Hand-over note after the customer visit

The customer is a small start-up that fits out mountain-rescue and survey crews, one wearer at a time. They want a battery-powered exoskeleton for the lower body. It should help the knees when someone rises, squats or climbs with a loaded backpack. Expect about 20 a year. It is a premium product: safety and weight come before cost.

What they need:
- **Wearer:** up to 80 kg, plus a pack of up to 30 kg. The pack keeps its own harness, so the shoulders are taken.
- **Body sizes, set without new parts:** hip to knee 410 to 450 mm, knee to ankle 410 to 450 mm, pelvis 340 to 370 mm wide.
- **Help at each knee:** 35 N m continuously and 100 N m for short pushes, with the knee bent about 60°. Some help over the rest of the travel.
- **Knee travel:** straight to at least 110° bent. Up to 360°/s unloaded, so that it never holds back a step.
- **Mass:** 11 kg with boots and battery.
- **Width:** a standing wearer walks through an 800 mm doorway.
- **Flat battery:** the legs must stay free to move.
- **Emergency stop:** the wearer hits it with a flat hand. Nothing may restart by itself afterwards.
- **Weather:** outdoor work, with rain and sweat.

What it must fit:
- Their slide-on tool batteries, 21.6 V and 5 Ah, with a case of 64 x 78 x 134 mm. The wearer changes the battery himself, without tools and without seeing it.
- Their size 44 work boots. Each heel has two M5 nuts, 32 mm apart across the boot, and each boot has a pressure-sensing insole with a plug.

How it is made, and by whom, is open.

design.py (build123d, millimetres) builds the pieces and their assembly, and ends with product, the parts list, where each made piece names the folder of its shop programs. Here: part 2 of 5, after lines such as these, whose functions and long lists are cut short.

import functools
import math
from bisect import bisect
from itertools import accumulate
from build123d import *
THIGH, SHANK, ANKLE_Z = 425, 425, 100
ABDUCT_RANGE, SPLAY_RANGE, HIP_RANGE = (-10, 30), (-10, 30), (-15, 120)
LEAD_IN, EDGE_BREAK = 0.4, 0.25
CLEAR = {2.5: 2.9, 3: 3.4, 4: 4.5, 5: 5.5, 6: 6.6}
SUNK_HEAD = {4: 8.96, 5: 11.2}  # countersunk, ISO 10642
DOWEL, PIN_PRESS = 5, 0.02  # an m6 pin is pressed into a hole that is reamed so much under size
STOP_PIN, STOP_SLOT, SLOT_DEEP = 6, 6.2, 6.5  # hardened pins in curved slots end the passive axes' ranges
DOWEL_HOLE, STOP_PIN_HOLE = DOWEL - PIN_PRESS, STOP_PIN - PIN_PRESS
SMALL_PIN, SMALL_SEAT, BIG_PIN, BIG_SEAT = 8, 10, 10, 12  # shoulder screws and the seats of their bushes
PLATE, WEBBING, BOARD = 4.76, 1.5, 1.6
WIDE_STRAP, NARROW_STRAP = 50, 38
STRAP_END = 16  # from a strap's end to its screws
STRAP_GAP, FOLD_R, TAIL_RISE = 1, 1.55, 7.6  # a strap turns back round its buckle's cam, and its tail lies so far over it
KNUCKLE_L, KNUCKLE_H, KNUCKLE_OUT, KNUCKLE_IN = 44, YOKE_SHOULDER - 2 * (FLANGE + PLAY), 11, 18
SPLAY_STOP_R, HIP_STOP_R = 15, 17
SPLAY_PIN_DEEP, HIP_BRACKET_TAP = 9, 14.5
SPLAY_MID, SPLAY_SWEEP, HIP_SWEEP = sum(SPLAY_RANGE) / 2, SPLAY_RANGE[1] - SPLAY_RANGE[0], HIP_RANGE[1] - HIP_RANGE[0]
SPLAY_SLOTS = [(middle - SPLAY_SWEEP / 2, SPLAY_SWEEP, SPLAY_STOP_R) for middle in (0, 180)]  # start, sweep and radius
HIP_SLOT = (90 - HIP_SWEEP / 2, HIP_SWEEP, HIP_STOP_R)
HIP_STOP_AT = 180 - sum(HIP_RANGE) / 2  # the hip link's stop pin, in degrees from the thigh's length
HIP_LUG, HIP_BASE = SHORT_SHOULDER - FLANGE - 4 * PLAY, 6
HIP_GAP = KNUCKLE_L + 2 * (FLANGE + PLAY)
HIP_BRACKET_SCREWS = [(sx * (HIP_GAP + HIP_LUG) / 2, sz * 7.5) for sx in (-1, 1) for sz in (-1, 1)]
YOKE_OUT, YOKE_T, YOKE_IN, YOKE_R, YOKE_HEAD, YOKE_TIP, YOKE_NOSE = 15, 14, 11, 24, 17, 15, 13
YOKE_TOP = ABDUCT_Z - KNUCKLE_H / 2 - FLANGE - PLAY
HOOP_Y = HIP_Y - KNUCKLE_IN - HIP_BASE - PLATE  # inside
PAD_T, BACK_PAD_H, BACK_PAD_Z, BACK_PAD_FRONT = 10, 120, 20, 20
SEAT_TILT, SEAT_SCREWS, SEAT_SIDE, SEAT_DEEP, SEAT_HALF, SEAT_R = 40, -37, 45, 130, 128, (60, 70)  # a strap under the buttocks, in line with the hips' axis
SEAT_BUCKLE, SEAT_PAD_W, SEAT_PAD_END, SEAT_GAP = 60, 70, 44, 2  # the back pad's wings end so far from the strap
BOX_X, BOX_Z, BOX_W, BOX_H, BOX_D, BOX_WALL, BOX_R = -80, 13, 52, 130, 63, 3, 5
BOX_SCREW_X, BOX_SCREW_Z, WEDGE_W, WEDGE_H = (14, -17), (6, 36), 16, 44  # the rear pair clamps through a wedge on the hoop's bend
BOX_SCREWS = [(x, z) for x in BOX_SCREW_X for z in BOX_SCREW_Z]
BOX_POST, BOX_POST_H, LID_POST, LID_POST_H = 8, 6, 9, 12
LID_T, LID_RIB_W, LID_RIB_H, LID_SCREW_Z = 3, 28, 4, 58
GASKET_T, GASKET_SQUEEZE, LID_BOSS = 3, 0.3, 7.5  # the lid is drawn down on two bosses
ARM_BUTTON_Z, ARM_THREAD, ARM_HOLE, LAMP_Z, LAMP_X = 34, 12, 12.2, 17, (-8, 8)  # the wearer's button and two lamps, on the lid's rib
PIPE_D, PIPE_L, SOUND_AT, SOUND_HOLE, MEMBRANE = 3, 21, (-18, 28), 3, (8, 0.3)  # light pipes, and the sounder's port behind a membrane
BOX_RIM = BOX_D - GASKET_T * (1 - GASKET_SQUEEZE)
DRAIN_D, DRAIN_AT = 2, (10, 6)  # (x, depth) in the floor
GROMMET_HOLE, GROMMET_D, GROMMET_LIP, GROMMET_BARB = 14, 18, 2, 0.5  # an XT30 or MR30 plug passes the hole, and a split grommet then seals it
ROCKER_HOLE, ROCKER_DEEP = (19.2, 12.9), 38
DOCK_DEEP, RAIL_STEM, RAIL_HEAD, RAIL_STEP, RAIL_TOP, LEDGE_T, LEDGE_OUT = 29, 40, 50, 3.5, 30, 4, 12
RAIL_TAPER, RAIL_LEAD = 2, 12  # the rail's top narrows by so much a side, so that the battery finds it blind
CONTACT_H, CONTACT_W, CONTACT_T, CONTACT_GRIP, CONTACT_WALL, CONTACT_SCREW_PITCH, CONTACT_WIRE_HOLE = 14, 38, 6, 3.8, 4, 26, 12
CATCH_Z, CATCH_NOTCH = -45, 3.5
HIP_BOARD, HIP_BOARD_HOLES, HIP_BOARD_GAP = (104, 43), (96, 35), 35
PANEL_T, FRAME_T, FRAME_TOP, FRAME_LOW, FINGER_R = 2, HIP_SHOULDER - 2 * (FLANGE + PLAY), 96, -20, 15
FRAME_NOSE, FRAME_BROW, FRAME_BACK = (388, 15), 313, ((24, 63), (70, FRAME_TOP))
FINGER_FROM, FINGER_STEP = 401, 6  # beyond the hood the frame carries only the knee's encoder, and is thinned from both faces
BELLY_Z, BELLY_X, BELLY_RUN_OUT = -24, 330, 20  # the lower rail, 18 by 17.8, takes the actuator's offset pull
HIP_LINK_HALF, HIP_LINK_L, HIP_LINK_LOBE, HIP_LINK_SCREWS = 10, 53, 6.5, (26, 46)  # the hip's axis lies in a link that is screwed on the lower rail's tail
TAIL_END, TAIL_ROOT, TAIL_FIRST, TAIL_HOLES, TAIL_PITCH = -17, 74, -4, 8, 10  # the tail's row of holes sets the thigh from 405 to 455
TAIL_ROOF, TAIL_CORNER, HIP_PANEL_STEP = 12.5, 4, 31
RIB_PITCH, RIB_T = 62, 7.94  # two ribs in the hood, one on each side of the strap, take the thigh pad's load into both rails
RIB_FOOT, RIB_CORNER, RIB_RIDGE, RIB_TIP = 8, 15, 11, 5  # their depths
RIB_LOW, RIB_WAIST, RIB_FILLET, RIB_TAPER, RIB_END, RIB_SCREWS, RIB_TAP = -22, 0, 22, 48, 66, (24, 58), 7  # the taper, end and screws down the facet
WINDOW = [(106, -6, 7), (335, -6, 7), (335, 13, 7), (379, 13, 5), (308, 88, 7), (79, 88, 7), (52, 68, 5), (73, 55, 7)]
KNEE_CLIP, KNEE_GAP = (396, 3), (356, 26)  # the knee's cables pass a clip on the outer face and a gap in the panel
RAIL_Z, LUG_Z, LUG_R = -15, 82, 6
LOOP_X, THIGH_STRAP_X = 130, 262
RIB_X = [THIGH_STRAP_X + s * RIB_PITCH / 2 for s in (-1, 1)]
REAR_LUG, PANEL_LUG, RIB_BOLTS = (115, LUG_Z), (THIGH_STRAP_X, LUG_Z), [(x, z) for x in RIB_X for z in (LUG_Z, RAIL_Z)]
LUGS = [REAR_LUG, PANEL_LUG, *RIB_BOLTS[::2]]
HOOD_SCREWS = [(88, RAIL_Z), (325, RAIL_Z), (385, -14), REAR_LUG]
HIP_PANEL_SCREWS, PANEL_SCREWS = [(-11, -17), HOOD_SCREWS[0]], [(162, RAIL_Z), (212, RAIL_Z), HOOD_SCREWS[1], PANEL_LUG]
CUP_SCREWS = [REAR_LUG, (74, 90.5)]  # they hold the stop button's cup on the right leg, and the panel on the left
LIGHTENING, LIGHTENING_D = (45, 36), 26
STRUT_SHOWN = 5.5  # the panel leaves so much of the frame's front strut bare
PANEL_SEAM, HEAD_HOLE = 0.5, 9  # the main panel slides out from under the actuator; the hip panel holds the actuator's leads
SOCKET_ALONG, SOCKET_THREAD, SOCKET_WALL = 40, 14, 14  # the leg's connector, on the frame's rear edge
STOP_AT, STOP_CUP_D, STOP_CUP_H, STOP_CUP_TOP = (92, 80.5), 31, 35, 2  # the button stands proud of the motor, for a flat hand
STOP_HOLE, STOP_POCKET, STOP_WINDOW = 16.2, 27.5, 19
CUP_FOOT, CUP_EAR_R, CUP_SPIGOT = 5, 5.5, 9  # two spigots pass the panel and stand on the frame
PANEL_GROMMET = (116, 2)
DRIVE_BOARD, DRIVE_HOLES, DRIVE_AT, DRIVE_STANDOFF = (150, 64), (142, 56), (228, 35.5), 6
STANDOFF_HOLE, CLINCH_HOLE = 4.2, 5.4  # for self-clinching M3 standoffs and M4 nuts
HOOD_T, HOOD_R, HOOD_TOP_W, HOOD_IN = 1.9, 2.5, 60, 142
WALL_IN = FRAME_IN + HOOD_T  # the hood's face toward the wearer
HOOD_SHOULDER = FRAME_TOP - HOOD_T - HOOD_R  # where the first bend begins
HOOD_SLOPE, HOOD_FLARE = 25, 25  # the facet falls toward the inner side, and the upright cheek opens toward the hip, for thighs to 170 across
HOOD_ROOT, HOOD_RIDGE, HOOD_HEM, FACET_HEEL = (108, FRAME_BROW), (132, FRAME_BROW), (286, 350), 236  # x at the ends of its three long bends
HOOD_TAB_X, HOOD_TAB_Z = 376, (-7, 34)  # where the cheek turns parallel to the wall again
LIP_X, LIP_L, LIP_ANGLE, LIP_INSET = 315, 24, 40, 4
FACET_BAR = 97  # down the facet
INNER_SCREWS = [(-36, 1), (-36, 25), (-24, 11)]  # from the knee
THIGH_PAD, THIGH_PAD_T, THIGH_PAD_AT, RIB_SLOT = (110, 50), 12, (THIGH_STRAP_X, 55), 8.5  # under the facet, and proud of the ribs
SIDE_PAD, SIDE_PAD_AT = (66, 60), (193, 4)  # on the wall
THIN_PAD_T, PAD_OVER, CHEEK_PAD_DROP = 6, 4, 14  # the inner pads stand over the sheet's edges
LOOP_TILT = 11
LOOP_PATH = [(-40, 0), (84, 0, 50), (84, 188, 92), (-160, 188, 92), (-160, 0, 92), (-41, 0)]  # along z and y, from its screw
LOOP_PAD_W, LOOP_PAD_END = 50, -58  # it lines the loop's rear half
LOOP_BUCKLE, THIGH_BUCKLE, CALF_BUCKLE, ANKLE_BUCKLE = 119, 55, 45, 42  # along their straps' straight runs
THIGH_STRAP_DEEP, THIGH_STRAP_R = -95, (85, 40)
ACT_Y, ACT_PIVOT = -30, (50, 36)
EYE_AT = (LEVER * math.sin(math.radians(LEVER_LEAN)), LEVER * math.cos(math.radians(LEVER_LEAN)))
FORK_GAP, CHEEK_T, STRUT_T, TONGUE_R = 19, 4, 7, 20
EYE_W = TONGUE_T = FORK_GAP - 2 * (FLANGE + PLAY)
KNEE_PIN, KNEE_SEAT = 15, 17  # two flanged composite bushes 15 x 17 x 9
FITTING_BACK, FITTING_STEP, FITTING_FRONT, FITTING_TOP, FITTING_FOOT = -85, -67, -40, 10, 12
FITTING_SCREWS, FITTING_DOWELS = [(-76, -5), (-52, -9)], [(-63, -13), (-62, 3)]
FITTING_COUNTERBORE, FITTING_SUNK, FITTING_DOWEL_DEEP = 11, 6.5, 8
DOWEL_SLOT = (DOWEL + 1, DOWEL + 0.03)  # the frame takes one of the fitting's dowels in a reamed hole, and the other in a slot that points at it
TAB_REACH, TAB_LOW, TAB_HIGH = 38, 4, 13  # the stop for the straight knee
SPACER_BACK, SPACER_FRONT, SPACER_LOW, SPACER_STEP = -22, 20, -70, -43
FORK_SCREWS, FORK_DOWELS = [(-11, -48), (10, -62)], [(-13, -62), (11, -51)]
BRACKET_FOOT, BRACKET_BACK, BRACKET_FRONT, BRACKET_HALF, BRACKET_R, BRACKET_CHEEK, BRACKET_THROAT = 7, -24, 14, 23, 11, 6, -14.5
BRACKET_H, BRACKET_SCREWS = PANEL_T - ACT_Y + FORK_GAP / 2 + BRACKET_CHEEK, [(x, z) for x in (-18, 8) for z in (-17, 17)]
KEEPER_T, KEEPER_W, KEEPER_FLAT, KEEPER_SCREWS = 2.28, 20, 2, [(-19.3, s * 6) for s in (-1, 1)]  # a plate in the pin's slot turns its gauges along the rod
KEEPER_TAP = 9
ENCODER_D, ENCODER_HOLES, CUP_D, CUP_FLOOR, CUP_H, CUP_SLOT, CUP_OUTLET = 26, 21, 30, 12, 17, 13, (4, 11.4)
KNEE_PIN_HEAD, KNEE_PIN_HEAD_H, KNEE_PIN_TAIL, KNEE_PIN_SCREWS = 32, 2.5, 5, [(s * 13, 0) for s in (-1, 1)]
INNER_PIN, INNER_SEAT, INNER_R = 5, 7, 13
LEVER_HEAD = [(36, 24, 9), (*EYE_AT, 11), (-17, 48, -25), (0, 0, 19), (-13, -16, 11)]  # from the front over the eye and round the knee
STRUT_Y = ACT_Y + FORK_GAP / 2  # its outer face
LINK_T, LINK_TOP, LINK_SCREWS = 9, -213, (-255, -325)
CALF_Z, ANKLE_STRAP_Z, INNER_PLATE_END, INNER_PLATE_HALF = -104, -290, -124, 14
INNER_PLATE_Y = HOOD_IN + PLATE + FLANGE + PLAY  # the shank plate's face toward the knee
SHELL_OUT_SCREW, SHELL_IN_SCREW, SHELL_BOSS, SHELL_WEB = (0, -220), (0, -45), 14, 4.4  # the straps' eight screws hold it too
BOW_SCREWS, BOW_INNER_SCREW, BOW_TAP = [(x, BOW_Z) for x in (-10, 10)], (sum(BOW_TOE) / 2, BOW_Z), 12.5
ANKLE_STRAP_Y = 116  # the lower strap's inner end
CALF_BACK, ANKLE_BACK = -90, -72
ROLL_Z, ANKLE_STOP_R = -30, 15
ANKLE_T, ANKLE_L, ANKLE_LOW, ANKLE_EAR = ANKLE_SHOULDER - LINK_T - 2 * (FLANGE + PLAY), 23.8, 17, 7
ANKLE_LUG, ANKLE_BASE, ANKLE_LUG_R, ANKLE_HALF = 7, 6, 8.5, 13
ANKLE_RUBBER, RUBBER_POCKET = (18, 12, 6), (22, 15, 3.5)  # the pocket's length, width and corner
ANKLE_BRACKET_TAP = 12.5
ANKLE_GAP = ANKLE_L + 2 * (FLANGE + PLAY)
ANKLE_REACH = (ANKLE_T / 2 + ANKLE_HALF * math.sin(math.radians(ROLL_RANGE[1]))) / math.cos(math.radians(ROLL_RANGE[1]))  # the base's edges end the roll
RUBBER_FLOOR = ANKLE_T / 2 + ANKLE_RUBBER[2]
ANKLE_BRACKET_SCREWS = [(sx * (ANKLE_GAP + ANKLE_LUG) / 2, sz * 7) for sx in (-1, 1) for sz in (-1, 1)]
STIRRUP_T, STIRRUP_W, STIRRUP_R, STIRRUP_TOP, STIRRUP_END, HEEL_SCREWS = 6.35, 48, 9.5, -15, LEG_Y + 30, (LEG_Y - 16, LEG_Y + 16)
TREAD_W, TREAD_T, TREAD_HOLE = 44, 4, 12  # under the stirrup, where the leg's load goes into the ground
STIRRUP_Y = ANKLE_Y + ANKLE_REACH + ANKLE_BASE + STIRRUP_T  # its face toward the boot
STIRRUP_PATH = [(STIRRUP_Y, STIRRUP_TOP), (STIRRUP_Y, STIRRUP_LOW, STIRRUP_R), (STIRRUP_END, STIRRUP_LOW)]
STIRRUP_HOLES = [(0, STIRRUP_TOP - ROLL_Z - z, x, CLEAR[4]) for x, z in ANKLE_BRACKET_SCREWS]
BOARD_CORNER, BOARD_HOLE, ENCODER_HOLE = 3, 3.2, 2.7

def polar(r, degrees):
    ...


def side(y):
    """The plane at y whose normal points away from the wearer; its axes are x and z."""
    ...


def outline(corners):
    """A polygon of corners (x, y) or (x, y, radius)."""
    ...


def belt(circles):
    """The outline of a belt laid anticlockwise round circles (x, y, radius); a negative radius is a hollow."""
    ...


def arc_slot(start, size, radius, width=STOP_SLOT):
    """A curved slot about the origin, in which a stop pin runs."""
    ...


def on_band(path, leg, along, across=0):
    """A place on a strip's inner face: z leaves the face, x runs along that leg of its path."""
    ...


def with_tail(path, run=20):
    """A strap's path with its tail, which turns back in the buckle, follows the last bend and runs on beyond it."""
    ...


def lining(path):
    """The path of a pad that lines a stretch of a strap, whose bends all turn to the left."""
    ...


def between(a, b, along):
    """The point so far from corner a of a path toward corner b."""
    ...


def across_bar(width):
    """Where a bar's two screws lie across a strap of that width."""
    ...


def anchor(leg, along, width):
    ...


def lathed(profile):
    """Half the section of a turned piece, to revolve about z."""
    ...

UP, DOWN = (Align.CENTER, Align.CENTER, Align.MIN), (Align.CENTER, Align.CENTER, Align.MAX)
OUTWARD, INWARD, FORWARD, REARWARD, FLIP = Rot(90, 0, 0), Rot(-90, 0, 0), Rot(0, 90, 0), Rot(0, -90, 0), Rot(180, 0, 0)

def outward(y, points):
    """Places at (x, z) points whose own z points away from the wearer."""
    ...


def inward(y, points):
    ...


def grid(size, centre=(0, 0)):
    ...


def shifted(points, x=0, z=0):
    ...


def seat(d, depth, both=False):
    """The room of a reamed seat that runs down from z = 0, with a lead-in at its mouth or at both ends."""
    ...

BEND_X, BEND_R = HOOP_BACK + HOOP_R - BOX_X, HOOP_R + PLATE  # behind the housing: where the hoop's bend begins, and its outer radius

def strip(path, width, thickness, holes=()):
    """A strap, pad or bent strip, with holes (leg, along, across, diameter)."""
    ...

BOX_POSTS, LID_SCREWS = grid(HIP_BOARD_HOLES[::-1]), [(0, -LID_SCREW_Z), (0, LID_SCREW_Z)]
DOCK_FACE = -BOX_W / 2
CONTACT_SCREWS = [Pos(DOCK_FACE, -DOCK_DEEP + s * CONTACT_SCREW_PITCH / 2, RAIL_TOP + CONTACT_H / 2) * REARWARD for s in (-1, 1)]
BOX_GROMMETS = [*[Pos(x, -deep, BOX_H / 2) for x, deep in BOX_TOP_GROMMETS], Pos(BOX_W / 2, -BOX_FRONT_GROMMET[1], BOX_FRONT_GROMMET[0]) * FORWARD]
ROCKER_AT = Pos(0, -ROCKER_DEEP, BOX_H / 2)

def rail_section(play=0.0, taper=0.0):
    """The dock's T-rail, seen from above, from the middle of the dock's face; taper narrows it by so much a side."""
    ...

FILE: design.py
def make_hip_housing():
    """Holds the power and controller boards; the battery slides down the rail on its rear wall. Its back is at y = 0."""
    with BuildPart() as box:
        with BuildSketch(side(0)):
            RectangleRounded(BOX_W, BOX_H, BOX_R)
        extrude(amount=BOX_RIM)
        with BuildSketch(side(-BOX_WALL)):
            RectangleRounded(BOX_W - 2 * BOX_WALL, BOX_H - 2 * BOX_WALL, BOX_R - BOX_WALL)
        extrude(amount=BOX_D, mode=Mode.SUBTRACT)
        with Locations(outward(-BOX_WALL, BOX_POSTS)):
            Cylinder(BOX_POST / 2, BOX_POST_H, align=UP)
        for x, z in LID_SCREWS:  # posts for the lid, sloped into the end walls
            wall, tip = math.copysign(BOX_H / 2 - 1, z), z - math.copysign(LID_POST / 2, z)
            slope = [(-BOX_RIM, wall), (-BOX_RIM, tip), (LID_POST_H - BOX_D - 4, tip), (LID_POST_H - BOX_D + 7, wall)]
            extrude(Plane.YZ * outline(slope), LID_POST / 2, both=True)
        with Locations(outward(-BOX_RIM, LID_SCREWS)):
            Cylinder(LID_BOSS / 2, BOX_D - BOX_RIM, align=UP)
        with Locations((DOCK_FACE + 1, -DOCK_DEEP, RAIL_TOP + CONTACT_H / 2)):  # thick wall for the contact block's inserts
            Box(CONTACT_WALL - 1, CONTACT_W, CONTACT_H, align=(Align.MIN, Align.CENTER, Align.CENTER))
        extrude(Pos(DOCK_FACE, -DOCK_DEEP, LEDGE_T - BOX_H / 2) * rail_section(), RAIL_TOP - RAIL_LEAD + BOX_H / 2 - LEDGE_T)
        loft([Pos(DOCK_FACE, -DOCK_DEEP, RAIL_TOP - RAIL_LEAD) * rail_section(), Pos(DOCK_FACE, -DOCK_DEEP, RAIL_TOP) * rail_section(taper=RAIL_TAPER)], ruled=True)
        with Locations((DOCK_FACE + BOX_R, -DOCK_DEEP, -BOX_H / 2)):  # the ledge that the battery stands on
            Box(LEDGE_OUT + BOX_R, 2 * DOCK_DEEP, LEDGE_T - 1, align=(Align.MAX, Align.CENTER, Align.MIN))
        with Locations((DOCK_FACE + BOX_WALL - 1, -DOCK_DEEP, -BOX_H / 2)):
            Box(LEDGE_OUT + BOX_WALL - 1, 2 * DOCK_DEEP, LEDGE_T, align=(Align.MAX, Align.CENTER, Align.MIN))
        with Locations((DOCK_FACE - 2 * RAIL_STEP, -DOCK_DEEP, CATCH_Z)):  # notch for the battery's catch
            Box(2 * CATCH_NOTCH, 16, 6, mode=Mode.SUBTRACT)
        with Locations(outward(-BOX_WALL - BOX_POST_H, BOX_POSTS), outward(-BOX_D, LID_SCREWS)):
            Cylinder(2, 7, align=DOWN, mode=Mode.SUBTRACT)  # M3 heat-set inserts
        with Locations(CONTACT_SCREWS):
            Hole(2, BOX_WALL + 3)
        with Locations(Pos(DOCK_FACE, -DOCK_DEEP, RAIL_TOP + CONTACT_H / 2) * REARWARD):
            Hole(CONTACT_WIRE_HOLE / 2, BOX_WALL + 3)
        with Locations(outward(-BOX_WALL, BOX_SCREWS)):
            Hole(CLEAR[4] / 2, BOX_WALL)
        with Locations(BOX_GROMMETS):
            Hole(GROMMET_HOLE / 2, BOX_WALL)
        with Locations((DRAIN_AT[0], -DRAIN_AT[1], -BOX_H / 2)):
            Hole(DRAIN_D / 2, 2 * BOX_WALL)
        with Locations(ROCKER_AT):
            Box(*ROCKER_HOLE, 2 * BOX_WALL, mode=Mode.SUBTRACT)
    return box.part


def make_housing_wedge():
    """Fills the gap between the housing's back and the hoop's bend, so that the battery's weight and knocks go into four screws."""
    with BuildPart() as wedge:
        with BuildSketch(side(0)):
            with Locations((BOX_SCREW_X[1], sum(BOX_SCREW_Z) / 2)):
                RectangleRounded(WEDGE_W, WEDGE_H, 2)
        extrude(amount=-WEDGE_W)
        with Locations((BEND_X, BEND_R, 0)):
            Cylinder(BEND_R, BOX_H, mode=Mode.SUBTRACT)
        with Locations(outward(0, BOX_SCREWS[2:])):
            Hole(CLEAR[4] / 2)
    return wedge.part


LID_FACE, LAMPS = -LID_T - LID_RIB_H, [(x, LAMP_Z) for x in LAMP_X]


def make_housing_lid():
    with BuildPart() as lid:
        with BuildSketch(side(0)):
            RectangleRounded(BOX_W, BOX_H, BOX_R)
        extrude(amount=LID_T)
        chamfer(lid.edges().group_by(Axis.Y)[0], 1)
        with BuildSketch(side(-LID_T)):  # the raised rib, notched round the screws
            RectangleRounded(LID_RIB_W, BOX_H - 4, 2)
            with Locations([(x, z + math.copysign(4, z)) for x, z in LID_SCREWS]):
                SlotOverall(24, 12, rotation=90, mode=Mode.SUBTRACT)
        extrude(amount=LID_RIB_H)
        for d, points in ((CLEAR[3], LID_SCREWS), (ARM_HOLE, [(0, ARM_BUTTON_Z)]), (PIPE_D + 0.1, LAMPS), (SOUND_HOLE, [SOUND_AT])):
            with Locations(outward(-LID_T, points)):
                Hole(d / 2)
    return lid.part


def make_lid_gasket():
    with BuildPart() as gasket:
        with BuildSketch():
            RectangleRounded(BOX_W, BOX_H, BOX_R)
            RectangleRounded(BOX_W - 2 * BOX_WALL, BOX_H - 2 * BOX_WALL, BOX_R - BOX_WALL, mode=Mode.SUBTRACT)
        extrude(amount=GASKET_T)
    return gasket.part


def board(size, holes):
    with BuildPart() as card:
        with BuildSketch():
            RectangleRounded(*size, BOARD_CORNER)
            with Locations(grid(holes)):
                Circle(BOARD_HOLE / 2, mode=Mode.SUBTRACT)
        extrude(amount=BOARD)
    return card.part


def make_power_board():
    return board(HIP_BOARD, HIP_BOARD_HOLES)


def make_controller_board():
    return board(HIP_BOARD, HIP_BOARD_HOLES)


def make_drive_board():
    return board(DRIVE_BOARD, DRIVE_HOLES)


ENCODER_SCREWS = [(0, -ENCODER_HOLES / 2), (0, ENCODER_HOLES / 2)]


def make_encoder_board():
    with BuildPart() as card:
        Cylinder(ENCODER_D / 2, BOARD, align=UP)
        with Locations(ENCODER_SCREWS):
            Hole(ENCODER_HOLE / 2)
    return card.part


# ---- Hip and ankle pivots
def fork(gap, lug, reach, base, half, nose, bore, screws, thread, deep):
    """Two lugs on a base that lies reach toward the wearer from their axis, x; tapped from behind."""
    with BuildPart() as piece:
        with BuildSketch(Plane.YZ):
            add(belt([(reach, -half + 2, 2), (reach, half - 2, 2), (0, 0, nose)]))
            with Locations((reach + base / 2, 0)):
                Rectangle(base, 2 * half)
        extrude(amount=gap / 2 + lug, both=True)
        with Locations((0, reach, 0)):
            Box(gap, 2 * reach + 2 * nose, 3 * half, align=(Align.CENTER, Align.MAX, Align.CENTER), mode=Mode.SUBTRACT)
        with Locations(Pos(gap / 2 + lug, 0, 0) * FORWARD):
            add(seat(bore, gap + 2 * lug, both=True), mode=Mode.SUBTRACT)
        with Locations(inward(reach + base, screws)):
            Hole(thread / 2, deep)
    return piece.part


def make_hip_bracket():
    return fork(HIP_GAP, HIP_LUG, KNUCKLE_IN, HIP_BASE, KNUCKLE_H / 2, KNUCKLE_OUT, SMALL_SEAT, HIP_BRACKET_SCREWS, 5, HIP_BRACKET_TAP)


def make_ankle_bracket():
    """The rubber in its pocket centres the roll, and is squeezed by a fifth when the knuckle meets the base."""
    with BuildPart() as bracket:
        add(fork(ANKLE_GAP, ANKLE_LUG, ANKLE_REACH, ANKLE_BASE, ANKLE_HALF, ANKLE_LUG_R, SMALL_PIN, ANKLE_BRACKET_SCREWS, 4, ANKLE_BRACKET_TAP))
        with BuildSketch(side(RUBBER_FLOOR)):
            RectangleRounded(*RUBBER_POCKET)
        extrude(amount=ANKLE_RUBBER[2], mode=Mode.SUBTRACT)
    return bracket.part


SPLAY_PINS = [polar(SPLAY_STOP_R, -SPLAY_MID), polar(SPLAY_STOP_R, 180 + SPLAY_MID)]  # the front one is used, on either side


def make_hip_knuckle():
    """The cross of the hip. Its two flats lie on the bracket's base at the ends of abduction."""
    def flat(angle, z):
        a = math.radians(angle)
        return (KNUCKLE_IN - z * math.sin(a)) / math.cos(a), z

    (low, high), half = ABDUCT_RANGE, KNUCKLE_H / 2
    with BuildPart() as knuckle:
        profile = [(-KNUCKLE_OUT, -half, 2), flat(low, -half), flat(low, -5), flat(high, 10), flat(high, half), (-KNUCKLE_OUT, half, 2)]
        extrude(Plane.YZ * outline(profile), KNUCKLE_L / 2, both=True)
        with Locations((0, 0, half)):
            add(seat(BIG_SEAT, KNUCKLE_H, both=True), mode=Mode.SUBTRACT)
        with Locations(Pos(KNUCKLE_L / 2, 0, 0) * FORWARD, Pos(-KNUCKLE_L / 2, 0, 0) * REARWARD):
            Hole(3, KNUCKLE_L / 2)
        with Locations([Pos(x, y, -half) * FLIP for x, y in SPLAY_PINS]):
            Hole(STOP_PIN_HOLE / 2, SPLAY_PIN_DEEP + 1)
    return knuckle.part


def make_hip_yoke():
    """Hangs from the knuckle and carries the thigh; its curved slots end rotation and flexion."""
    with BuildPart() as yoke:
        plate = [(-YOKE_R, YOKE_TOP), (-YOKE_R, -1, 10), (0, -YOKE_TIP, YOKE_NOSE), (YOKE_R, -1, 10), (YOKE_R, YOKE_TOP)]
        extrude(side(YOKE_T - YOKE_OUT) * outline(plate), YOKE_T)
        head = [(-YOKE_R, -YOKE_OUT), (YOKE_R, -YOKE_OUT), (YOKE_R, YOKE_T - YOKE_OUT), (YOKE_R - 8, YOKE_IN, 6), (8 - YOKE_R, YOKE_IN, 6), (-YOKE_R, YOKE_T - YOKE_OUT)]
        extrude(Plane.XY.offset(YOKE_TOP) * outline(head), -YOKE_HEAD)
        with BuildSketch(Plane.XY.offset(YOKE_TOP)):
            add([arc_slot(*slot) for slot in SPLAY_SLOTS])
        extrude(amount=-SLOT_DEEP, mode=Mode.SUBTRACT)
        with BuildSketch(side(-YOKE_OUT)):
            add(arc_slot(*HIP_SLOT))
        extrude(amount=-SLOT_DEEP, mode=Mode.SUBTRACT)
        with Locations(Pos(0, 0, YOKE_TOP)):
            Hole(4, YOKE_HEAD)
        with Locations(Pos(0, -YOKE_OUT, 0) * OUTWARD):
            Hole(4, YOKE_T)
    return yoke.part


def make_ankle_knuckle():
    with BuildPart() as knuckle:
        half = ANKLE_L / 2
        profile = [(half - 1, ROLL_Z - ANKLE_LOW + 1, 1), (0, 0, half), (0, ANKLE_STOP_R, ANKLE_EAR), (0, 0, half), (1 - half, ROLL_Z - ANKLE_LOW + 1, 1)]
        extrude(side(0) * belt(profile), ANKLE_T / 2, both=True)
        with Locations(outward(-ANKLE_T / 2, [(0, 0)])):
            add(seat(BIG_SEAT, ANKLE_T, both=True), mode=Mode.SUBTRACT)
        with Locations(outward(0, [(0, ANKLE_STOP_R)])):
            Hole(STOP_PIN_HOLE / 2)
        with Locations(Pos(half, 0, ROLL_Z) * FORWARD):
            add(seat(SMALL_SEAT, ANKLE_L, both=True), mode=Mode.SUBTRACT)
    return knuckle.part


def pad(length, width, thickness):
    with BuildPart() as piece:
        with BuildSketch():
            RectangleRounded(length, width, min(length, width) / 10)
        extrude(amount=thickness)
    return piece.part


def make_ankle_rubber():
    return pad(*ANKLE_RUBBER)


HEEL_SUNK = [on_band(STIRRUP_PATH, 1, y - STIRRUP_Y) * Pos(0, 0, -STIRRUP_T) * FLIP for y in HEEL_SCREWS]


def make_stirrup():
    with BuildPart() as stirrup:
        add(strip(STIRRUP_PATH, STIRRUP_W, STIRRUP_T, STIRRUP_HOLES))
        with Locations(HEEL_SUNK):
            CounterSinkHole(CLEAR[5] / 2, SUNK_HEAD[5] / 2, 2 * STIRRUP_T, 90)
    return stirrup.part


def make_heel_tread():
    """Covers the stirrup's sole; the heel screws lie sunk above its two holes."""
    start = STIRRUP_Y + STIRRUP_R
    with BuildPart() as tread:
        with BuildSketch():
            with Locations((0, (start + STIRRUP_END) / 2)):
                RectangleRounded(TREAD_W, STIRRUP_END - start, 3)
            with Locations([(0, y) for y in HEEL_SCREWS]):
                Circle(TREAD_HOLE / 2, mode=Mode.SUBTRACT)
        extrude(amount=TREAD_T / 2, both=True)
    return tread.part


# ---- Thigh
HIP_PIN = polar(HIP_STOP_R, HIP_STOP_AT)
BACK_WAY = (Vector(*FRAME_BACK[1]) - Vector(*FRAME_BACK[0])).normalized()
SOCKET_SPOT = Vector(*FRAME_BACK[0]) + BACK_WAY * SOCKET_ALONG
SOCKET_AT = Plane((SOCKET_SPOT.X, 0, SOCKET_SPOT.Y), x_dir=(BACK_WAY.X, 0, BACK_WAY.Y), z_dir=(-BACK_WAY.Y, 0, BACK_WAY.X)).location
KNEE_ENCODER_SCREWS, FRAME_DOWELS = shifted(ENCODER_SCREWS, THIGH), shifted(FITTING_DOWELS, THIGH)
STRAP_SCREWS = [point for x, tilt in ((LOOP_X, LOOP_TILT), (THIGH_STRAP_X, 0)) for point in shifted([polar(r, -tilt) for r in across_bar(NARROW_STRAP)], x, RAIL_Z)]
FRAME_TAPPED = [(4, sorted({*HOOD_SCREWS, *HIP_PANEL_SCREWS, *PANEL_SCREWS, *CUP_SCREWS})), (5, shifted(BRACKET_SCREWS, *ACT_PIVOT)), (6, shifted(FITTING_SCREWS, THIGH))]
TAIL_ROW = [Pos(TAIL_FIRST + k * TAIL_PITCH, 0, BELLY_Z) * FLIP for k in range(TAIL_HOLES)]
HIP_LINK_TAPPED = [Pos(x, 0, -HIP_LINK_HALF) * FLIP for x in HIP_LINK_SCREWS]
TAIL_TIP = [(TAIL_END, -HIP_LINK_HALF, 2), (TAIL_END, BELLY_Z, 6)]


def make_hip_link():
    """Carries the hip's bushes and stop pin, and sets the thigh's length. The hip's axis is y."""
    half, end, r = HIP_LINK_HALF, HIP_LINK_L - TAIL_CORNER, TAIL_CORNER
    with BuildPart() as link:
        extrude(side(0) * belt([(0, 0, half), (end, r - half, r), (end, half - r, r), (half / 2, half + 7, -7), (*HIP_PIN, HIP_LINK_LOBE)]), FRAME_T / 2, both=True)
        with Locations(outward(-FRAME_T / 2, [(0, 0)])):
            add(seat(BIG_SEAT, FRAME_T, both=True), mode=Mode.SUBTRACT)
        with Locations(outward(0, [HIP_PIN])):
            Hole(STOP_PIN_HOLE / 2)
        with Locations(HIP_LINK_TAPPED):
            Hole(2.5)
    return link.part


def frame_outline():
    with BuildSketch(mode=Mode.PRIVATE) as sketch:
        add(outline([*TAIL_TIP, (BELLY_X, BELLY_Z, 20), (BELLY_X + BELLY_RUN_OUT, FRAME_LOW, 20),
                     (THIGH - 30, FRAME_LOW, 20), (THIGH - 15, -FINGER_R, 20), (THIGH, -FINGER_R), (THIGH, FINGER_R), (*FRAME_NOSE, 20),
                     (FRAME_BROW, FRAME_TOP, 6), (*FRAME_BACK[1], 12), (*FRAME_BACK[0], 10), (FRAME_BACK[0][0], TAIL_ROOF, TAIL_CORNER),
                     (TAIL_ROOT, TAIL_ROOF, TAIL_CORNER), (TAIL_ROOT, -HIP_LINK_HALF, TAIL_CORNER)]))
        with Locations((THIGH, 0)):
            Circle(FINGER_R)
    return sketch.face()


def dowel_slot():
    """It lies along the line between the two dowels, so that their distance need not match."""
    (x0, z0), (x1, z1) = FRAME_DOWELS
    with BuildSketch(mode=Mode.PRIVATE) as sketch:
        with Locations((x1, z1)):
            SlotOverall(*DOWEL_SLOT, rotation=math.degrees(math.atan2(z1 - z0, x1 - x0)))
    return sketch.face()


def make_thigh_frame(broken=True):
    """The open frame, the same for both legs; its window holds the drive board, and its lower rail ends in a tail for the hip link."""
    with BuildPart() as frame:
        with BuildSketch(side(0)) as plan:
            add(frame_outline())
            add(outline(WINDOW), mode=Mode.SUBTRACT)
            with Locations(LUGS):
                Circle(LUG_R)
                Rectangle(2 * LUG_R, FRAME_TOP - LUG_Z, align=(Align.CENTER, Align.MIN))
            fillet([v for v in plan.vertices() if any(abs(abs(v.X - x) - LUG_R) < 0.01 and LUG_Z + 1 < v.Y < FRAME_TOP - 1 for x, _ in LUGS)], 4)
        extrude(amount=FRAME_T / 2, both=True)
        if broken:
            chamfer(frame.faces().filter_by(Axis.Y).edges(), EDGE_BREAK)
        extrude(side(0) * dowel_slot(), FRAME_T, both=True, mode=Mode.SUBTRACT)
        with Locations([(FINGER_FROM, s * FRAME_T / 2, 0) for s in (-1, 1)]):
            Box(4 * FINGER_R, 2 * FINGER_STEP, 4 * FINGER_R, align=(Align.MIN, Align.CENTER, Align.CENTER), mode=Mode.SUBTRACT)
        for d, points in (*FRAME_TAPPED, (CLEAR[4], RIB_BOLTS + STRAP_SCREWS), (DOWEL, FRAME_DOWELS[:1]), (2.5, KNEE_ENCODER_SCREWS), (LIGHTENING_D, [LIGHTENING])):
            with Locations(outward(0, points)):
                Hole(d / 2)
        with Locations(TAIL_ROW):
            Hole(CLEAR[5] / 2, -BELLY_Z)
        with Locations(SOCKET_AT):
            Hole(SOCKET_THREAD / 2, SOCKET_WALL)
    return frame.part


def bend_axis(place, edge, angle):
    """The axis of a bend on an edge (x, y, turn) of the face at place, and its height over that face. A negative angle folds toward the wearer."""
    high = -HOOD_R if angle < 0 else HOOD_T + HOOD_R
    return place * Pos(*edge[:2], high) * Rot(0, 0, edge[2]), high


def folded(place, edge, angle):
    """Where the flange beyond that bend begins."""
    pivot, high = bend_axis(place, edge, angle)
    return pivot * Rot(angle, 0, 0) * Pos(0, 0, -high)


def cheek_y(x):
    return HOOD_IN - HOOD_T + (HOOD_TAB_X - x) * math.tan(FLARE)


def on_hem(x):
    """Where the facet ends at the cheek's bend."""
    return shifted([polar(HOOD_R * math.tan(math.radians(HEM_ANGLE) / 2), -90 - HEM_TURN)], x, (cheek_y(x) - FACET_AT.position.Y) / math.cos(SLOPE))[0]


def on_cheek(x, z, *radius):
    """A corner on the cheek, from its place in the thigh's side view."""
    return (*tuple(Plane(CHEEK_AT).to_local_coords(Vector(x, cheek_y(x), z)))[:2], *radius)


def on_tab(x, z, *more):
    """A corner or hole on the tab, from the knee."""
    return (z, THIGH + x - TAB_AT.position.X, *more)


SLOPE, FLARE = math.radians(HOOD_SLOPE), math.radians(HOOD_FLARE)
HEM_TURN, HEM_ANGLE = math.degrees(math.atan(math.tan(FLARE) / math.cos(SLOPE))), math.degrees(math.acos(math.sin(SLOPE) * math.cos(FLARE)))
HEM_L, HEM_RISE = (HOOD_HEM[1] - HOOD_HEM[0]) / math.cos(math.radians(HEM_TURN)), math.degrees(math.asin(math.sin(math.radians(HEM_TURN)) * math.sin(SLOPE)))
CHEEK_END = HOOD_TAB_X - (HOOD_T + HOOD_R) * math.tan(FLARE / 2) * math.cos(FLARE)
WALL_AT, TOP_EDGE, FACET_EDGE = side(WALL_IN).location, (0, HOOD_SHOULDER, 0), (0, HOOD_TOP_W, 0)
FACET_AT = folded(folded(WALL_AT, TOP_EDGE, -90), FACET_EDGE, -HOOD_SLOPE)
CHEEK_EDGE = (*on_hem(HOOD_HEM[1]), -HEM_TURN)
CHEEK_AT = folded(FACET_AT, CHEEK_EDGE, -HEM_ANGLE)
TAB_EDGE = (*on_cheek(CHEEK_END, 0), HEM_RISE - 90)
TAB_AT = folded(CHEEK_AT, TAB_EDGE, HOOD_FLARE)
DRIVE_SCREWS = grid(DRIVE_HOLES, DRIVE_AT)
# The hood's faces. Each is a polygon in its own plane, with its holes (x, y, diameter); a flange begins at y = 0, where its bend ends.
HOOD_WALL = ([(TAIL_ROOT + 2, BELLY_Z, 4), (BELLY_X, BELLY_Z, 20), (BELLY_X + BELLY_RUN_OUT, FRAME_LOW, 20), (394, FRAME_LOW, 4), (400, 8, 5), (384, 18, 10),
              (HOOD_ROOT[1], HOOD_SHOULDER), (HOOD_ROOT[0], HOOD_SHOULDER), (HOOD_ROOT[0] - 2, HOOD_SHOULDER - 1), (74, HOOD_SHOULDER - 1, 6), (46, 68, 5), (TAIL_ROOT + 2, 34, 10)],
             [*[(*p, CLEAR[4]) for p in HOOD_SCREWS + STRAP_SCREWS + RIB_BOLTS], *[(*p, STANDOFF_HOLE) for p in DRIVE_SCREWS]])
HOOD_TOP = ([(HOOD_ROOT[0], 0), (HOOD_ROOT[1], 0), (LIP_X, LIP_INSET), (LIP_X, HOOD_TOP_W - LIP_INSET), (HOOD_RIDGE[1], HOOD_TOP_W), (HOOD_RIDGE[0], HOOD_TOP_W)], [])
FACET_W = on_hem(HOOD_HEM[0])[1]
FACET_SCREWS, FACET_RIB_SCREWS = [(THIGH_STRAP_X + x, FACET_BAR) for x in across_bar(NARROW_STRAP)], [(x, along) for x in RIB_X for along in RIB_SCREWS]
HOOD_FACET = ([(HOOD_RIDGE[0], 0), (HOOD_RIDGE[1], 0), on_hem(HOOD_HEM[1]), on_hem(HOOD_HEM[0]), (FACET_HEEL, FACET_W, 20)],
              [(*p, CLEAR[4]) for p in FACET_SCREWS + FACET_RIB_SCREWS])
HOOD_CHEEK = ([(-HEM_L, 0), (0, 0), on_cheek(CHEEK_END, HOOD_TAB_Z[1]), on_cheek(CHEEK_END, HOOD_TAB_Z[0]), on_cheek(CHEEK_END - 12, HOOD_TAB_Z[0], 15), (12 - HEM_L, 14, 10)], [])
TAB_NOSE = [(-27, HOOD_TAB_Z[0], 6), (-15, 11, 8), (-30, HOOD_TAB_Z[1], 6)]
HOOD_TAB = ([(HOOD_TAB_Z[0], 0), *[on_tab(*corner) for corner in TAB_NOSE], (HOOD_TAB_Z[1], 0)], [on_tab(*p, CLINCH_HOLE) for p in INNER_SCREWS])
HOOD_LIP = ([(LIP_INSET - HOOD_TOP_W, 0), (-LIP_INSET, 0), (-LIP_INSET - 2, LIP_L, 3), (LIP_INSET + 2 - HOOD_TOP_W, LIP_L, 3)], [])
# Each flange: its face, the face it grows from (0 is the wall), the edge's place and direction there, the bend's ends and its angle.
HOOD_FLANGES = [(HOOD_TOP, 0, TOP_EDGE, HOOD_ROOT, -90), (HOOD_FACET, 1, FACET_EDGE, HOOD_RIDGE, -HOOD_SLOPE), (HOOD_CHEEK, 2, CHEEK_EDGE, (-HEM_L, 0), -HEM_ANGLE),
                (HOOD_TAB, 3, TAB_EDGE, HOOD_TAB_Z, HOOD_FLARE), (HOOD_LIP, 1, (LIP_X, 0, -90), (LIP_INSET - HOOD_TOP_W, -LIP_INSET), -LIP_ANGLE)]


def sheet_face(face):
    corners, holes = face
    with BuildSketch(mode=Mode.PRIVATE) as sketch:
        add(outline(corners))
        for x, y, d in holes:
            with Locations((x, y)):
                Circle(d / 2, mode=Mode.SUBTRACT)
    return sketch.face()


@functools.cache
def make_thigh_hood_right():
    """Closes the frame from inside, runs over the thigh and carries the inner knee plate."""
    places = [WALL_AT]
    with BuildPart() as hood:
        extrude(WALL_AT * sheet_face(HOOD_WALL), HOOD_T)
        for face, parent, edge, (start, end), angle in HOOD_FLANGES:
            pivot, high = bend_axis(places[parent], edge, angle)
            cut = pivot * Plane.XZ.location * outline([(start, -high), (end, -high), (end, HOOD_T - high), (start, HOOD_T - high)])
            revolve(cut, Axis(pivot.position, pivot.x_axis.direction * math.copysign(1, angle)), abs(angle))
            places.append(folded(places[parent], edge, angle))
            extrude(places[-1] * sheet_face(face), HOOD_T)
    return hood.part


def mirrored(piece):
    with BuildPart() as other:
        add(mirror(piece, Plane.XZ, mode=Mode.PRIVATE))
    return other.part


def make_thigh_hood_left():
    return mirrored(make_thigh_hood_right())


def under_facet(along, deep=WEBBING):
    """A place so deep under the facet, as (z, y) in the thigh."""
    p = (FACET_AT * Pos(0, along, -deep)).position
    return p.Z, p.Y


ACROSS_THIGH = Plane((0, 0, 0), x_dir=(0, 0, 1), z_dir=(-1, 0, 0)).location  # a strap's or rib's x is the thigh's z
RIB_TAPPED = [*[(Pos(z, WALL_IN) * OUTWARD, depth) for z, depth in ((LUG_Z, RIB_TAP), (RAIL_Z, RIB_FOOT))],
              *[(ACROSS_THIGH.inverse() * FACET_AT * Pos(0, along), RIB_RIDGE) for along in RIB_SCREWS]]


def make_hood_rib():
    """Runs from the lower rail up the hood's wall and under its top to the thigh pad; it is tapped in its outer edge."""
    roof, ridge = FRAME_TOP - HOOD_T, -HOOD_R * math.tan(SLOPE / 2)
    outer = [(RIB_LOW, WALL_IN), (roof, WALL_IN, HOOD_R + 1), (*under_facet(ridge, 0), 2 * HOOD_R), under_facet(RIB_END, 0)]
    inner = [(*under_facet(RIB_END, RIB_TIP), 3), (*under_facet(RIB_TAPER, RIB_TIP), 40), (*under_facet(0, RIB_RIDGE), 40), (roof - RIB_CORNER, WALL_IN + RIB_CORNER, RIB_FILLET),
             (RIB_WAIST, WALL_IN + RIB_FOOT, 40), (RIB_LOW, WALL_IN + RIB_FOOT, 3)]
    with BuildPart() as rib:
        extrude(outline(outer + inner), RIB_T / 2, both=True)
        for place, depth in RIB_TAPPED:
            with Locations(place):
                Hole(2, depth)
    return rib.part


BRACKET_NOTCH = (ACT_PIVOT[0] + BRACKET_FRONT + 0.5, ACT_PIVOT[1] - BRACKET_HALF - 0.5, ACT_PIVOT[1] + BRACKET_HALF + 0.5)  # its front, foot and top

def make_hip_panel():
    """The dark cover over the hip link and the frame's tail, the same for both legs; the hip's screw is free at every setting."""
    right, top = LOOP_X - PANEL_SEAM / 2, BRACKET_NOTCH[1]
    face = outline([*TAIL_TIP, (right, BELLY_Z), (right, top, 3), (HIP_PANEL_STEP, top, 3), (HIP_PANEL_STEP, -HIP_LINK_HALF, 8)])
    return flat_plate(face, PANEL_T, [(CLEAR[4], HIP_PANEL_SCREWS), (HEAD_HOLE, STRAP_SCREWS[:1]), (GROMMET_HOLE, [PANEL_GROMMET])])


def panel(stop_button):
    """The dark cover on the frame's outer face; the right one lets the stop button's leads and its cup's spigots through."""
    (front, foot, top), left, back = BRACKET_NOTCH, LOOP_X + PANEL_SEAM / 2, THIGH + FITTING_BACK - 0.5
    with BuildPart() as cover:
        with BuildSketch(side(PANEL_T)):
            add(frame_outline())
            add(outline([(-30, -30), (left, -30), (left, foot + PANEL_SEAM, 3), (front, foot + PANEL_SEAM, 3), (front, top, 3), (-30, top)]), mode=Mode.SUBTRACT)
            add(outline([(back, -30), (THIGH + 30, -30), (THIGH + 30, KNEE_GAP[1]), (*KNEE_GAP, 3), (KNEE_GAP[0], FITTING_TOP + 0.5, 3), (back, FITTING_TOP + 0.5, 3)]), mode=Mode.SUBTRACT)
            with Locations(Pos(*FRAME_NOSE) * Rot(0, 0, math.degrees(math.atan2(FRAME_TOP - FRAME_NOSE[1], FRAME_BROW - FRAME_NOSE[0])))):
                Rectangle(THIGH, 2 * STRUT_SHOWN, mode=Mode.SUBTRACT)
            if stop_button:
                with Locations(STOP_AT):
                    RectangleRounded(STOP_WINDOW, STOP_WINDOW, 1, mode=Mode.SUBTRACT)
                with Locations(CUP_SCREWS):
                    Circle(CUP_SPIGOT / 2 + 0.25, mode=Mode.SUBTRACT)
                with Locations(CUP_SCREWS[1]):
                    Rectangle(CUP_SPIGOT + 0.5, CUP_SPIGOT, align=(Align.CENTER, Align.MIN), mode=Mode.SUBTRACT)
        extrude(amount=PANEL_T)
        with Locations(outward(0, PANEL_SCREWS + CUP_SCREWS)):
            Hole(CLEAR[4] / 2)
        with Locations(outward(0, STRAP_SCREWS[1:] + RIB_BOLTS)):
            Hole(HEAD_HOLE / 2)
    return cover.part


def make_thigh_panel_right():
    return panel(True)


def make_thigh_panel_left():
    return mirrored(panel(False))


CUP_EARS = shifted(CUP_SCREWS, -STOP_AT[0], -STOP_AT[1])


def make_button_cup():
    """Holds the stop button. It is screwed to the right thigh's frame, and keeps the panel's corner under its foot."""
    root = (0, 0, STOP_CUP_D / 2 - 1)
    with BuildPart() as cup:
        Cylinder(STOP_CUP_D / 2, STOP_CUP_H, align=UP)
        for ear in CUP_EARS:
            extrude(belt([root, (*ear, CUP_EAR_R)]), CUP_FOOT, dir=(0, 0, 1))
        with Locations(CUP_EARS):
            Cylinder(CUP_SPIGOT / 2, PANEL_T, align=DOWN)
            Hole(CLEAR[4] / 2)
        Hole(STOP_POCKET / 2, STOP_CUP_H - STOP_CUP_TOP)
        Hole(STOP_HOLE / 2)
    return cup.part


def make_actuator_bracket():
    """The fork for the actuator's rear eye. Its pin is on the y axis and its foot at y = 0."""
    middle = ACT_Y - PANEL_T
    with BuildPart() as bracket:
        with BuildSketch(side(0)):
            with Locations(((BRACKET_BACK + BRACKET_FRONT) / 2, 0)):
                RectangleRounded(BRACKET_FRONT - BRACKET_BACK, 2 * BRACKET_HALF, 6)
        extrude(amount=BRACKET_FOOT)
        post = belt([(0, 0, BRACKET_R), (BRACKET_BACK + 3, BRACKET_R - 3, 3), (BRACKET_BACK + 3, 3 - BRACKET_R, 3)])
        extrude(side(0) * post, BRACKET_H)
        throat = [(BRACKET_THROAT, middle - FORK_GAP / 2, 5), (2 * BRACKET_R, middle - FORK_GAP / 2), (2 * BRACKET_R, middle + FORK_GAP / 2), (BRACKET_THROAT, middle + FORK_GAP / 2, 5)]
        extrude(outline(throat), BRACKET_R + 1, both=True, mode=Mode.SUBTRACT)
        with Locations(outward(-BRACKET_H, [(0, 0)])):
            add(seat(SMALL_PIN, BRACKET_H), mode=Mode.SUBTRACT)
        with Locations(outward(-BRACKET_H, KEEPER_SCREWS)):
            Hole(1.5, KEEPER_TAP)
        with Locations(outward(0, BRACKET_SCREWS)):
            Hole(CLEAR[5] / 2)
    return bracket.part


def make_pin_keeper():
    """Lies on the bracket with its edge in the load pin's slot, so that the pin can neither turn nor slide."""
    with BuildPart() as keeper:
        with BuildSketch():
            with Locations(((BRACKET_BACK - KEEPER_FLAT) / 2, 0)):
                RectangleRounded(-BRACKET_BACK - KEEPER_FLAT, KEEPER_W, 3)
        extrude(amount=KEEPER_T)
        with Locations(KEEPER_SCREWS):
            Hole(CLEAR[3] / 2)
    return keeper.part


@functools.cache
def make_knee_fitting_right():
    """Steps out from the frame to a tongue in the actuator's plane. The knee's axis is y."""
    face = ACT_Y - TONGUE_T / 2
    with BuildPart() as fitting:
        with BuildSketch(side(PANEL_T)):
            add(outline([(FITTING_BACK, FRAME_LOW, 3), (FITTING_FRONT, FRAME_LOW), (FITTING_FRONT, -2, 4), (FITTING_FRONT - 16, FITTING_TOP), (FITTING_BACK, FITTING_TOP, 3)]))
        extrude(amount=PANEL_T - face)
        with Locations((FITTING_STEP, PANEL_T - FITTING_FOOT, 0)):
            Box(40, 40, 60, align=(Align.MAX, Align.MAX, Align.CENTER), mode=Mode.SUBTRACT)
        with BuildSketch(side(ACT_Y)) as tongue:
            add(outline([(FITTING_STEP, FRAME_LOW), (0, FRAME_LOW), (0, TAB_LOW), (TAB_REACH, TAB_LOW, 1), (TAB_REACH, TAB_HIGH, 4), (0, TAB_HIGH + 3), (0, FITTING_TOP), (FITTING_STEP, FITTING_TOP)]))
            Circle(TONGUE_R)
            fillet([v for v in tongue.vertices() if abs(math.hypot(v.X, v.Y) - TONGUE_R) < 0.01 and v.Y > 1], 3.5)
        extrude(amount=TONGUE_T / 2, both=True)
        with Locations(outward(face, [(0, 0)])):
            add(seat(KNEE_SEAT, TONGUE_T, both=True), mode=Mode.SUBTRACT)
        with Locations(outward(face, FITTING_SCREWS[:1])):
            Hole(CLEAR[6] / 2)
        with Locations(outward(face, FITTING_SCREWS[1:])):
            CounterBoreHole(CLEAR[6] / 2, FITTING_COUNTERBORE / 2, FITTING_SUNK)
        with Locations(inward(PANEL_T, FITTING_DOWELS)):
            Hole(DOWEL_HOLE / 2, FITTING_DOWEL_DEEP + 1.5)
    return fitting.part


def make_knee_fitting_left():
    return mirrored(make_knee_fitting_right())


def flat_plate(face, thickness, holes):
    """A plate about y = 0, with holes (diameter, points)."""
    with BuildPart() as plate:
        extrude(side(0) * face, thickness / 2, both=True)
        for d, points in holes:
            with Locations(outward(0, points)):
                Hole(d / 2)
    return plate.part


def make_inner_thigh_plate():
    return flat_plate(belt([(0, 0, INNER_R), (-38, 27, 7), (-39, 0, 7)]), PLATE, [(4, [(0, 0)]), (CLEAR[4], INNER_SCREWS)])


CALF_SCREWS, ANKLE_STRAP_SCREWS = [[(0, z + across) for across in across_bar(width)] for z, width in ((CALF_Z, NARROW_STRAP), (ANKLE_STRAP_Z, WIDE_STRAP))]


def make_inner_shank_plate():
    low, half = INNER_PLATE_END + 6, INNER_PLATE_HALF - 6
    return flat_plate(belt([(0, 0, INNER_R), (-half, low, 6), (half, low, 6)]), PLATE, [(INNER_SEAT, [(0, 0)]), (4, [SHELL_IN_SCREW]), (CLEAR[4], [*CALF_SCREWS, BOW_INNER_SCREW])])


def make_encoder_cup():
    """The slot in its floor takes the board's socket and plug, and the cable leaves toward the hip."""
    with BuildPart() as cup:
        revolve(lathed([(0, 0), (CUP_D / 2, 0), (CUP_D / 2, CUP_H, 0.4), (ENCODER_D / 2 + 0.4, CUP_H), (ENCODER_D / 2 + 0.4, CUP_FLOOR), (0, CUP_FLOOR)]), Axis.Z)
        with BuildSketch():
            SlotOverall(ENCODER_D, CUP_SLOT)
        extrude(amount=CUP_FLOOR, mode=Mode.SUBTRACT)
        Box(CUP_D, *CUP_OUTLET, align=(Align.MAX, Align.CENTER, Align.MIN), mode=Mode.SUBTRACT)
        with Locations(ENCODER_SCREWS):
            Hole(CLEAR[2.5] / 2)
    return cup.part


def make_thigh_pad():
    """It is slotted round the tips of the two ribs."""
    with BuildPart() as cushion:
        add(pad(*THIGH_PAD, THIGH_PAD_T))
        with Locations([(x - THIGH_PAD_AT[0], THIGH_PAD_AT[1] - RIB_END - 1) for x in RIB_X]):
            Box(RIB_SLOT, THIGH_PAD[1], THIGH_PAD_T, align=(Align.CENTER, Align.MIN, Align.MIN), mode=Mode.SUBTRACT)
    return cushion.part


def make_side_pad():
    return pad(*SIDE_PAD, PAD_T)


def thin_pad(corners, holes=()):
    with BuildPart() as cushion:
        extrude(sheet_face((corners, holes)), THIN_PAD_T / 2, both=True)
    return cushion.part


def make_cheek_pad():
    low, high = HOOD_TAB_Z[0] - PAD_OVER, HOOD_TAB_Z[1] + PAD_OVER
    return thin_pad([(-HEM_L, CHEEK_PAD_DROP, 2), (8, CHEEK_PAD_DROP, 3), on_cheek(CHEEK_END, high, 3), on_cheek(CHEEK_END, low, 3), on_cheek(CHEEK_END - 14, low, 15)])


def make_knee_pad():
    """Covers the tab's edges and has holes for the three nuts."""
    low, high = HOOD_TAB_Z[0] - PAD_OVER, HOOD_TAB_Z[1] + PAD_OVER
    nose = [on_tab(x + PAD_OVER, z, radius + PAD_OVER) for (x, _, radius), z in zip(TAB_NOSE, (low, TAB_NOSE[1][1], high))]
    return thin_pad([(low, 0, 3), *nose, (high, 0, 3)], [on_tab(*p, HEAD_HOLE) for p in INNER_SCREWS])


def u_strap(outer, inner, back, radii):
    """A strap's path from one side of the shank round its back to the other; y runs across the leg."""
    return [(STRAP_END, inner - WEBBING), (back, inner - WEBBING, radii[0]), (back, outer + WEBBING, radii[1]), (STRAP_END, outer + WEBBING)]


STRAP_DROP = under_facet(FACET_W + 2)  # where the thigh strap leaves the facet
THIGH_STRAP_PATH = [under_facet(FACET_BAR - STRAP_END), (*STRAP_DROP, 3), (THIGH_STRAP_DEEP, STRAP_DROP[1], THIGH_STRAP_R[0]),
                    (THIGH_STRAP_DEEP, WALL_IN + WEBBING, THIGH_STRAP_R[1]), (RAIL_Z + STRAP_END, WALL_IN + WEBBING)]
CALF_PATH = u_strap(STRUT_Y + STRUT_T, INNER_PLATE_Y, CALF_BACK, (66, 66))
CALF_PATH[2:3] = [(CALF_BACK, 19, 36), (-26, STRUT_Y + STRUT_T + WEBBING, 20)]  # a straight run for the buckle
ANKLE_PATH = u_strap(STRUT_Y + STRUT_T + LINK_T, ANKLE_STRAP_Y, ANKLE_BACK, (54, 28))
LOOP_STRAP = with_tail(LOOP_PATH, 3), NARROW_STRAP, WEBBING, anchor(0, -LOOP_PATH[0][0], NARROW_STRAP)


def parted(path, leg, along, width, run):
    """A strap that opens on that leg: its free part with the tail, and the tab that carries its buckle, each as (path, width, thickness, holes)."""
    free, fixed = [tuple(on_band(path, leg, along + s * STRAP_GAP / 2).position)[:2] for s in (-1, 1)]
    tab = [fixed, *path[leg + 1:]]
    screws = anchor(len(tab) - 2, math.dist(tab[-2][:2], tab[-1]) - STRAP_END, width)
    return (with_tail([*path[:leg + 1], free], run), width, WEBBING, anchor(0, STRAP_END, width)), (tab, width, WEBBING, screws)


THIGH_FREE, THIGH_TAB = parted(THIGH_STRAP_PATH, 3, THIGH_BUCKLE, NARROW_STRAP, 30)
CALF_FREE, CALF_TAB = parted(CALF_PATH, 2, CALF_BUCKLE, NARROW_STRAP, 36)
ANKLE_FREE, ANKLE_TAB = parted(ANKLE_PATH, 2, ANKLE_BUCKLE, WIDE_STRAP, 36)
SEAT_HALF_PATH = [(SEAT_SCREWS - STRAP_END, WEBBING - HOOP_Y), (SEAT_SIDE, WEBBING - HOOP_Y, SEAT_R[0]), (SEAT_DEEP, -SEAT_HALF, SEAT_R[1])]
SEAT_PATH = [*SEAT_HALF_PATH, *[(x, -y, *radius) for x, y, *radius in SEAT_HALF_PATH[::-1]]]
SEAT_FREE, SEAT_TAB = parted(SEAT_PATH, 3, SEAT_BUCKLE, WIDE_STRAP, 30)
SEAT_PAD = lining([between(SEAT_PATH[2], SEAT_PATH[1], SEAT_PAD_END), *SEAT_PATH[2:4], between(*SEAT_PATH[3:5], SEAT_PAD_END)]), SEAT_PAD_W, THIN_PAD_T
LOOP_PAD = lining([(LOOP_PAD_END, LOOP_PATH[3][1]), *LOOP_PATH[3:5], (LOOP_PAD_END, 0)]), LOOP_PAD_W, THIN_PAD_T


def make_seat_strap():
    """The wearer sits in it, so that the legs' lift goes into his pelvis and the hoop cannot ride up."""
    return strip(*SEAT_FREE)


def make_seat_tab():
    return strip(*SEAT_TAB)


def make_seat_pad():
    return strip(*SEAT_PAD)


def make_loop_pad():
    return strip(*LOOP_PAD)


def make_thigh_loop():
    return strip(*LOOP_STRAP)


def make_thigh_strap():
    return strip(*THIGH_FREE)


def make_thigh_tab():
    return strip(*THIGH_TAB)


def make_calf_strap():
    return strip(*CALF_FREE)


def make_calf_tab():
    return strip(*CALF_TAB)


def make_ankle_strap():
    return strip(*ANKLE_FREE)


def make_ankle_tab():
    return strip(*ANKLE_TAB)


# ---- Shank
def lever_plate(foot, thickness, holes):
    """One side of the knee's fork, bored for the knee pin, the rod's pin and the spacer's dowels."""
    with BuildPart() as plate:
        extrude(side(0) * belt(LEVER_HEAD + foot), thickness / 2, both=True)
        for d, point in ((KNEE_PIN, (0, 0)), (SMALL_PIN, EYE_AT)):
            with Locations(outward(-thickness / 2, [point])):
                add(seat(d, thickness, both=True), mode=Mode.SUBTRACT)
        for d, points in [(DOWEL, FORK_DOWELS), *holes]:
            with Locations(outward(0, points)):
                Hole(d / 2)
    return plate.part


def make_lever_cheek():
    return lever_plate([(SPACER_BACK + 6, SPACER_LOW + 6, 6), (SPACER_FRONT - 6, SPACER_LOW + 6, 6), (82, -35, -60)], CHEEK_T, [(CLEAR[5], FORK_SCREWS), (3, KNEE_PIN_SCREWS)])
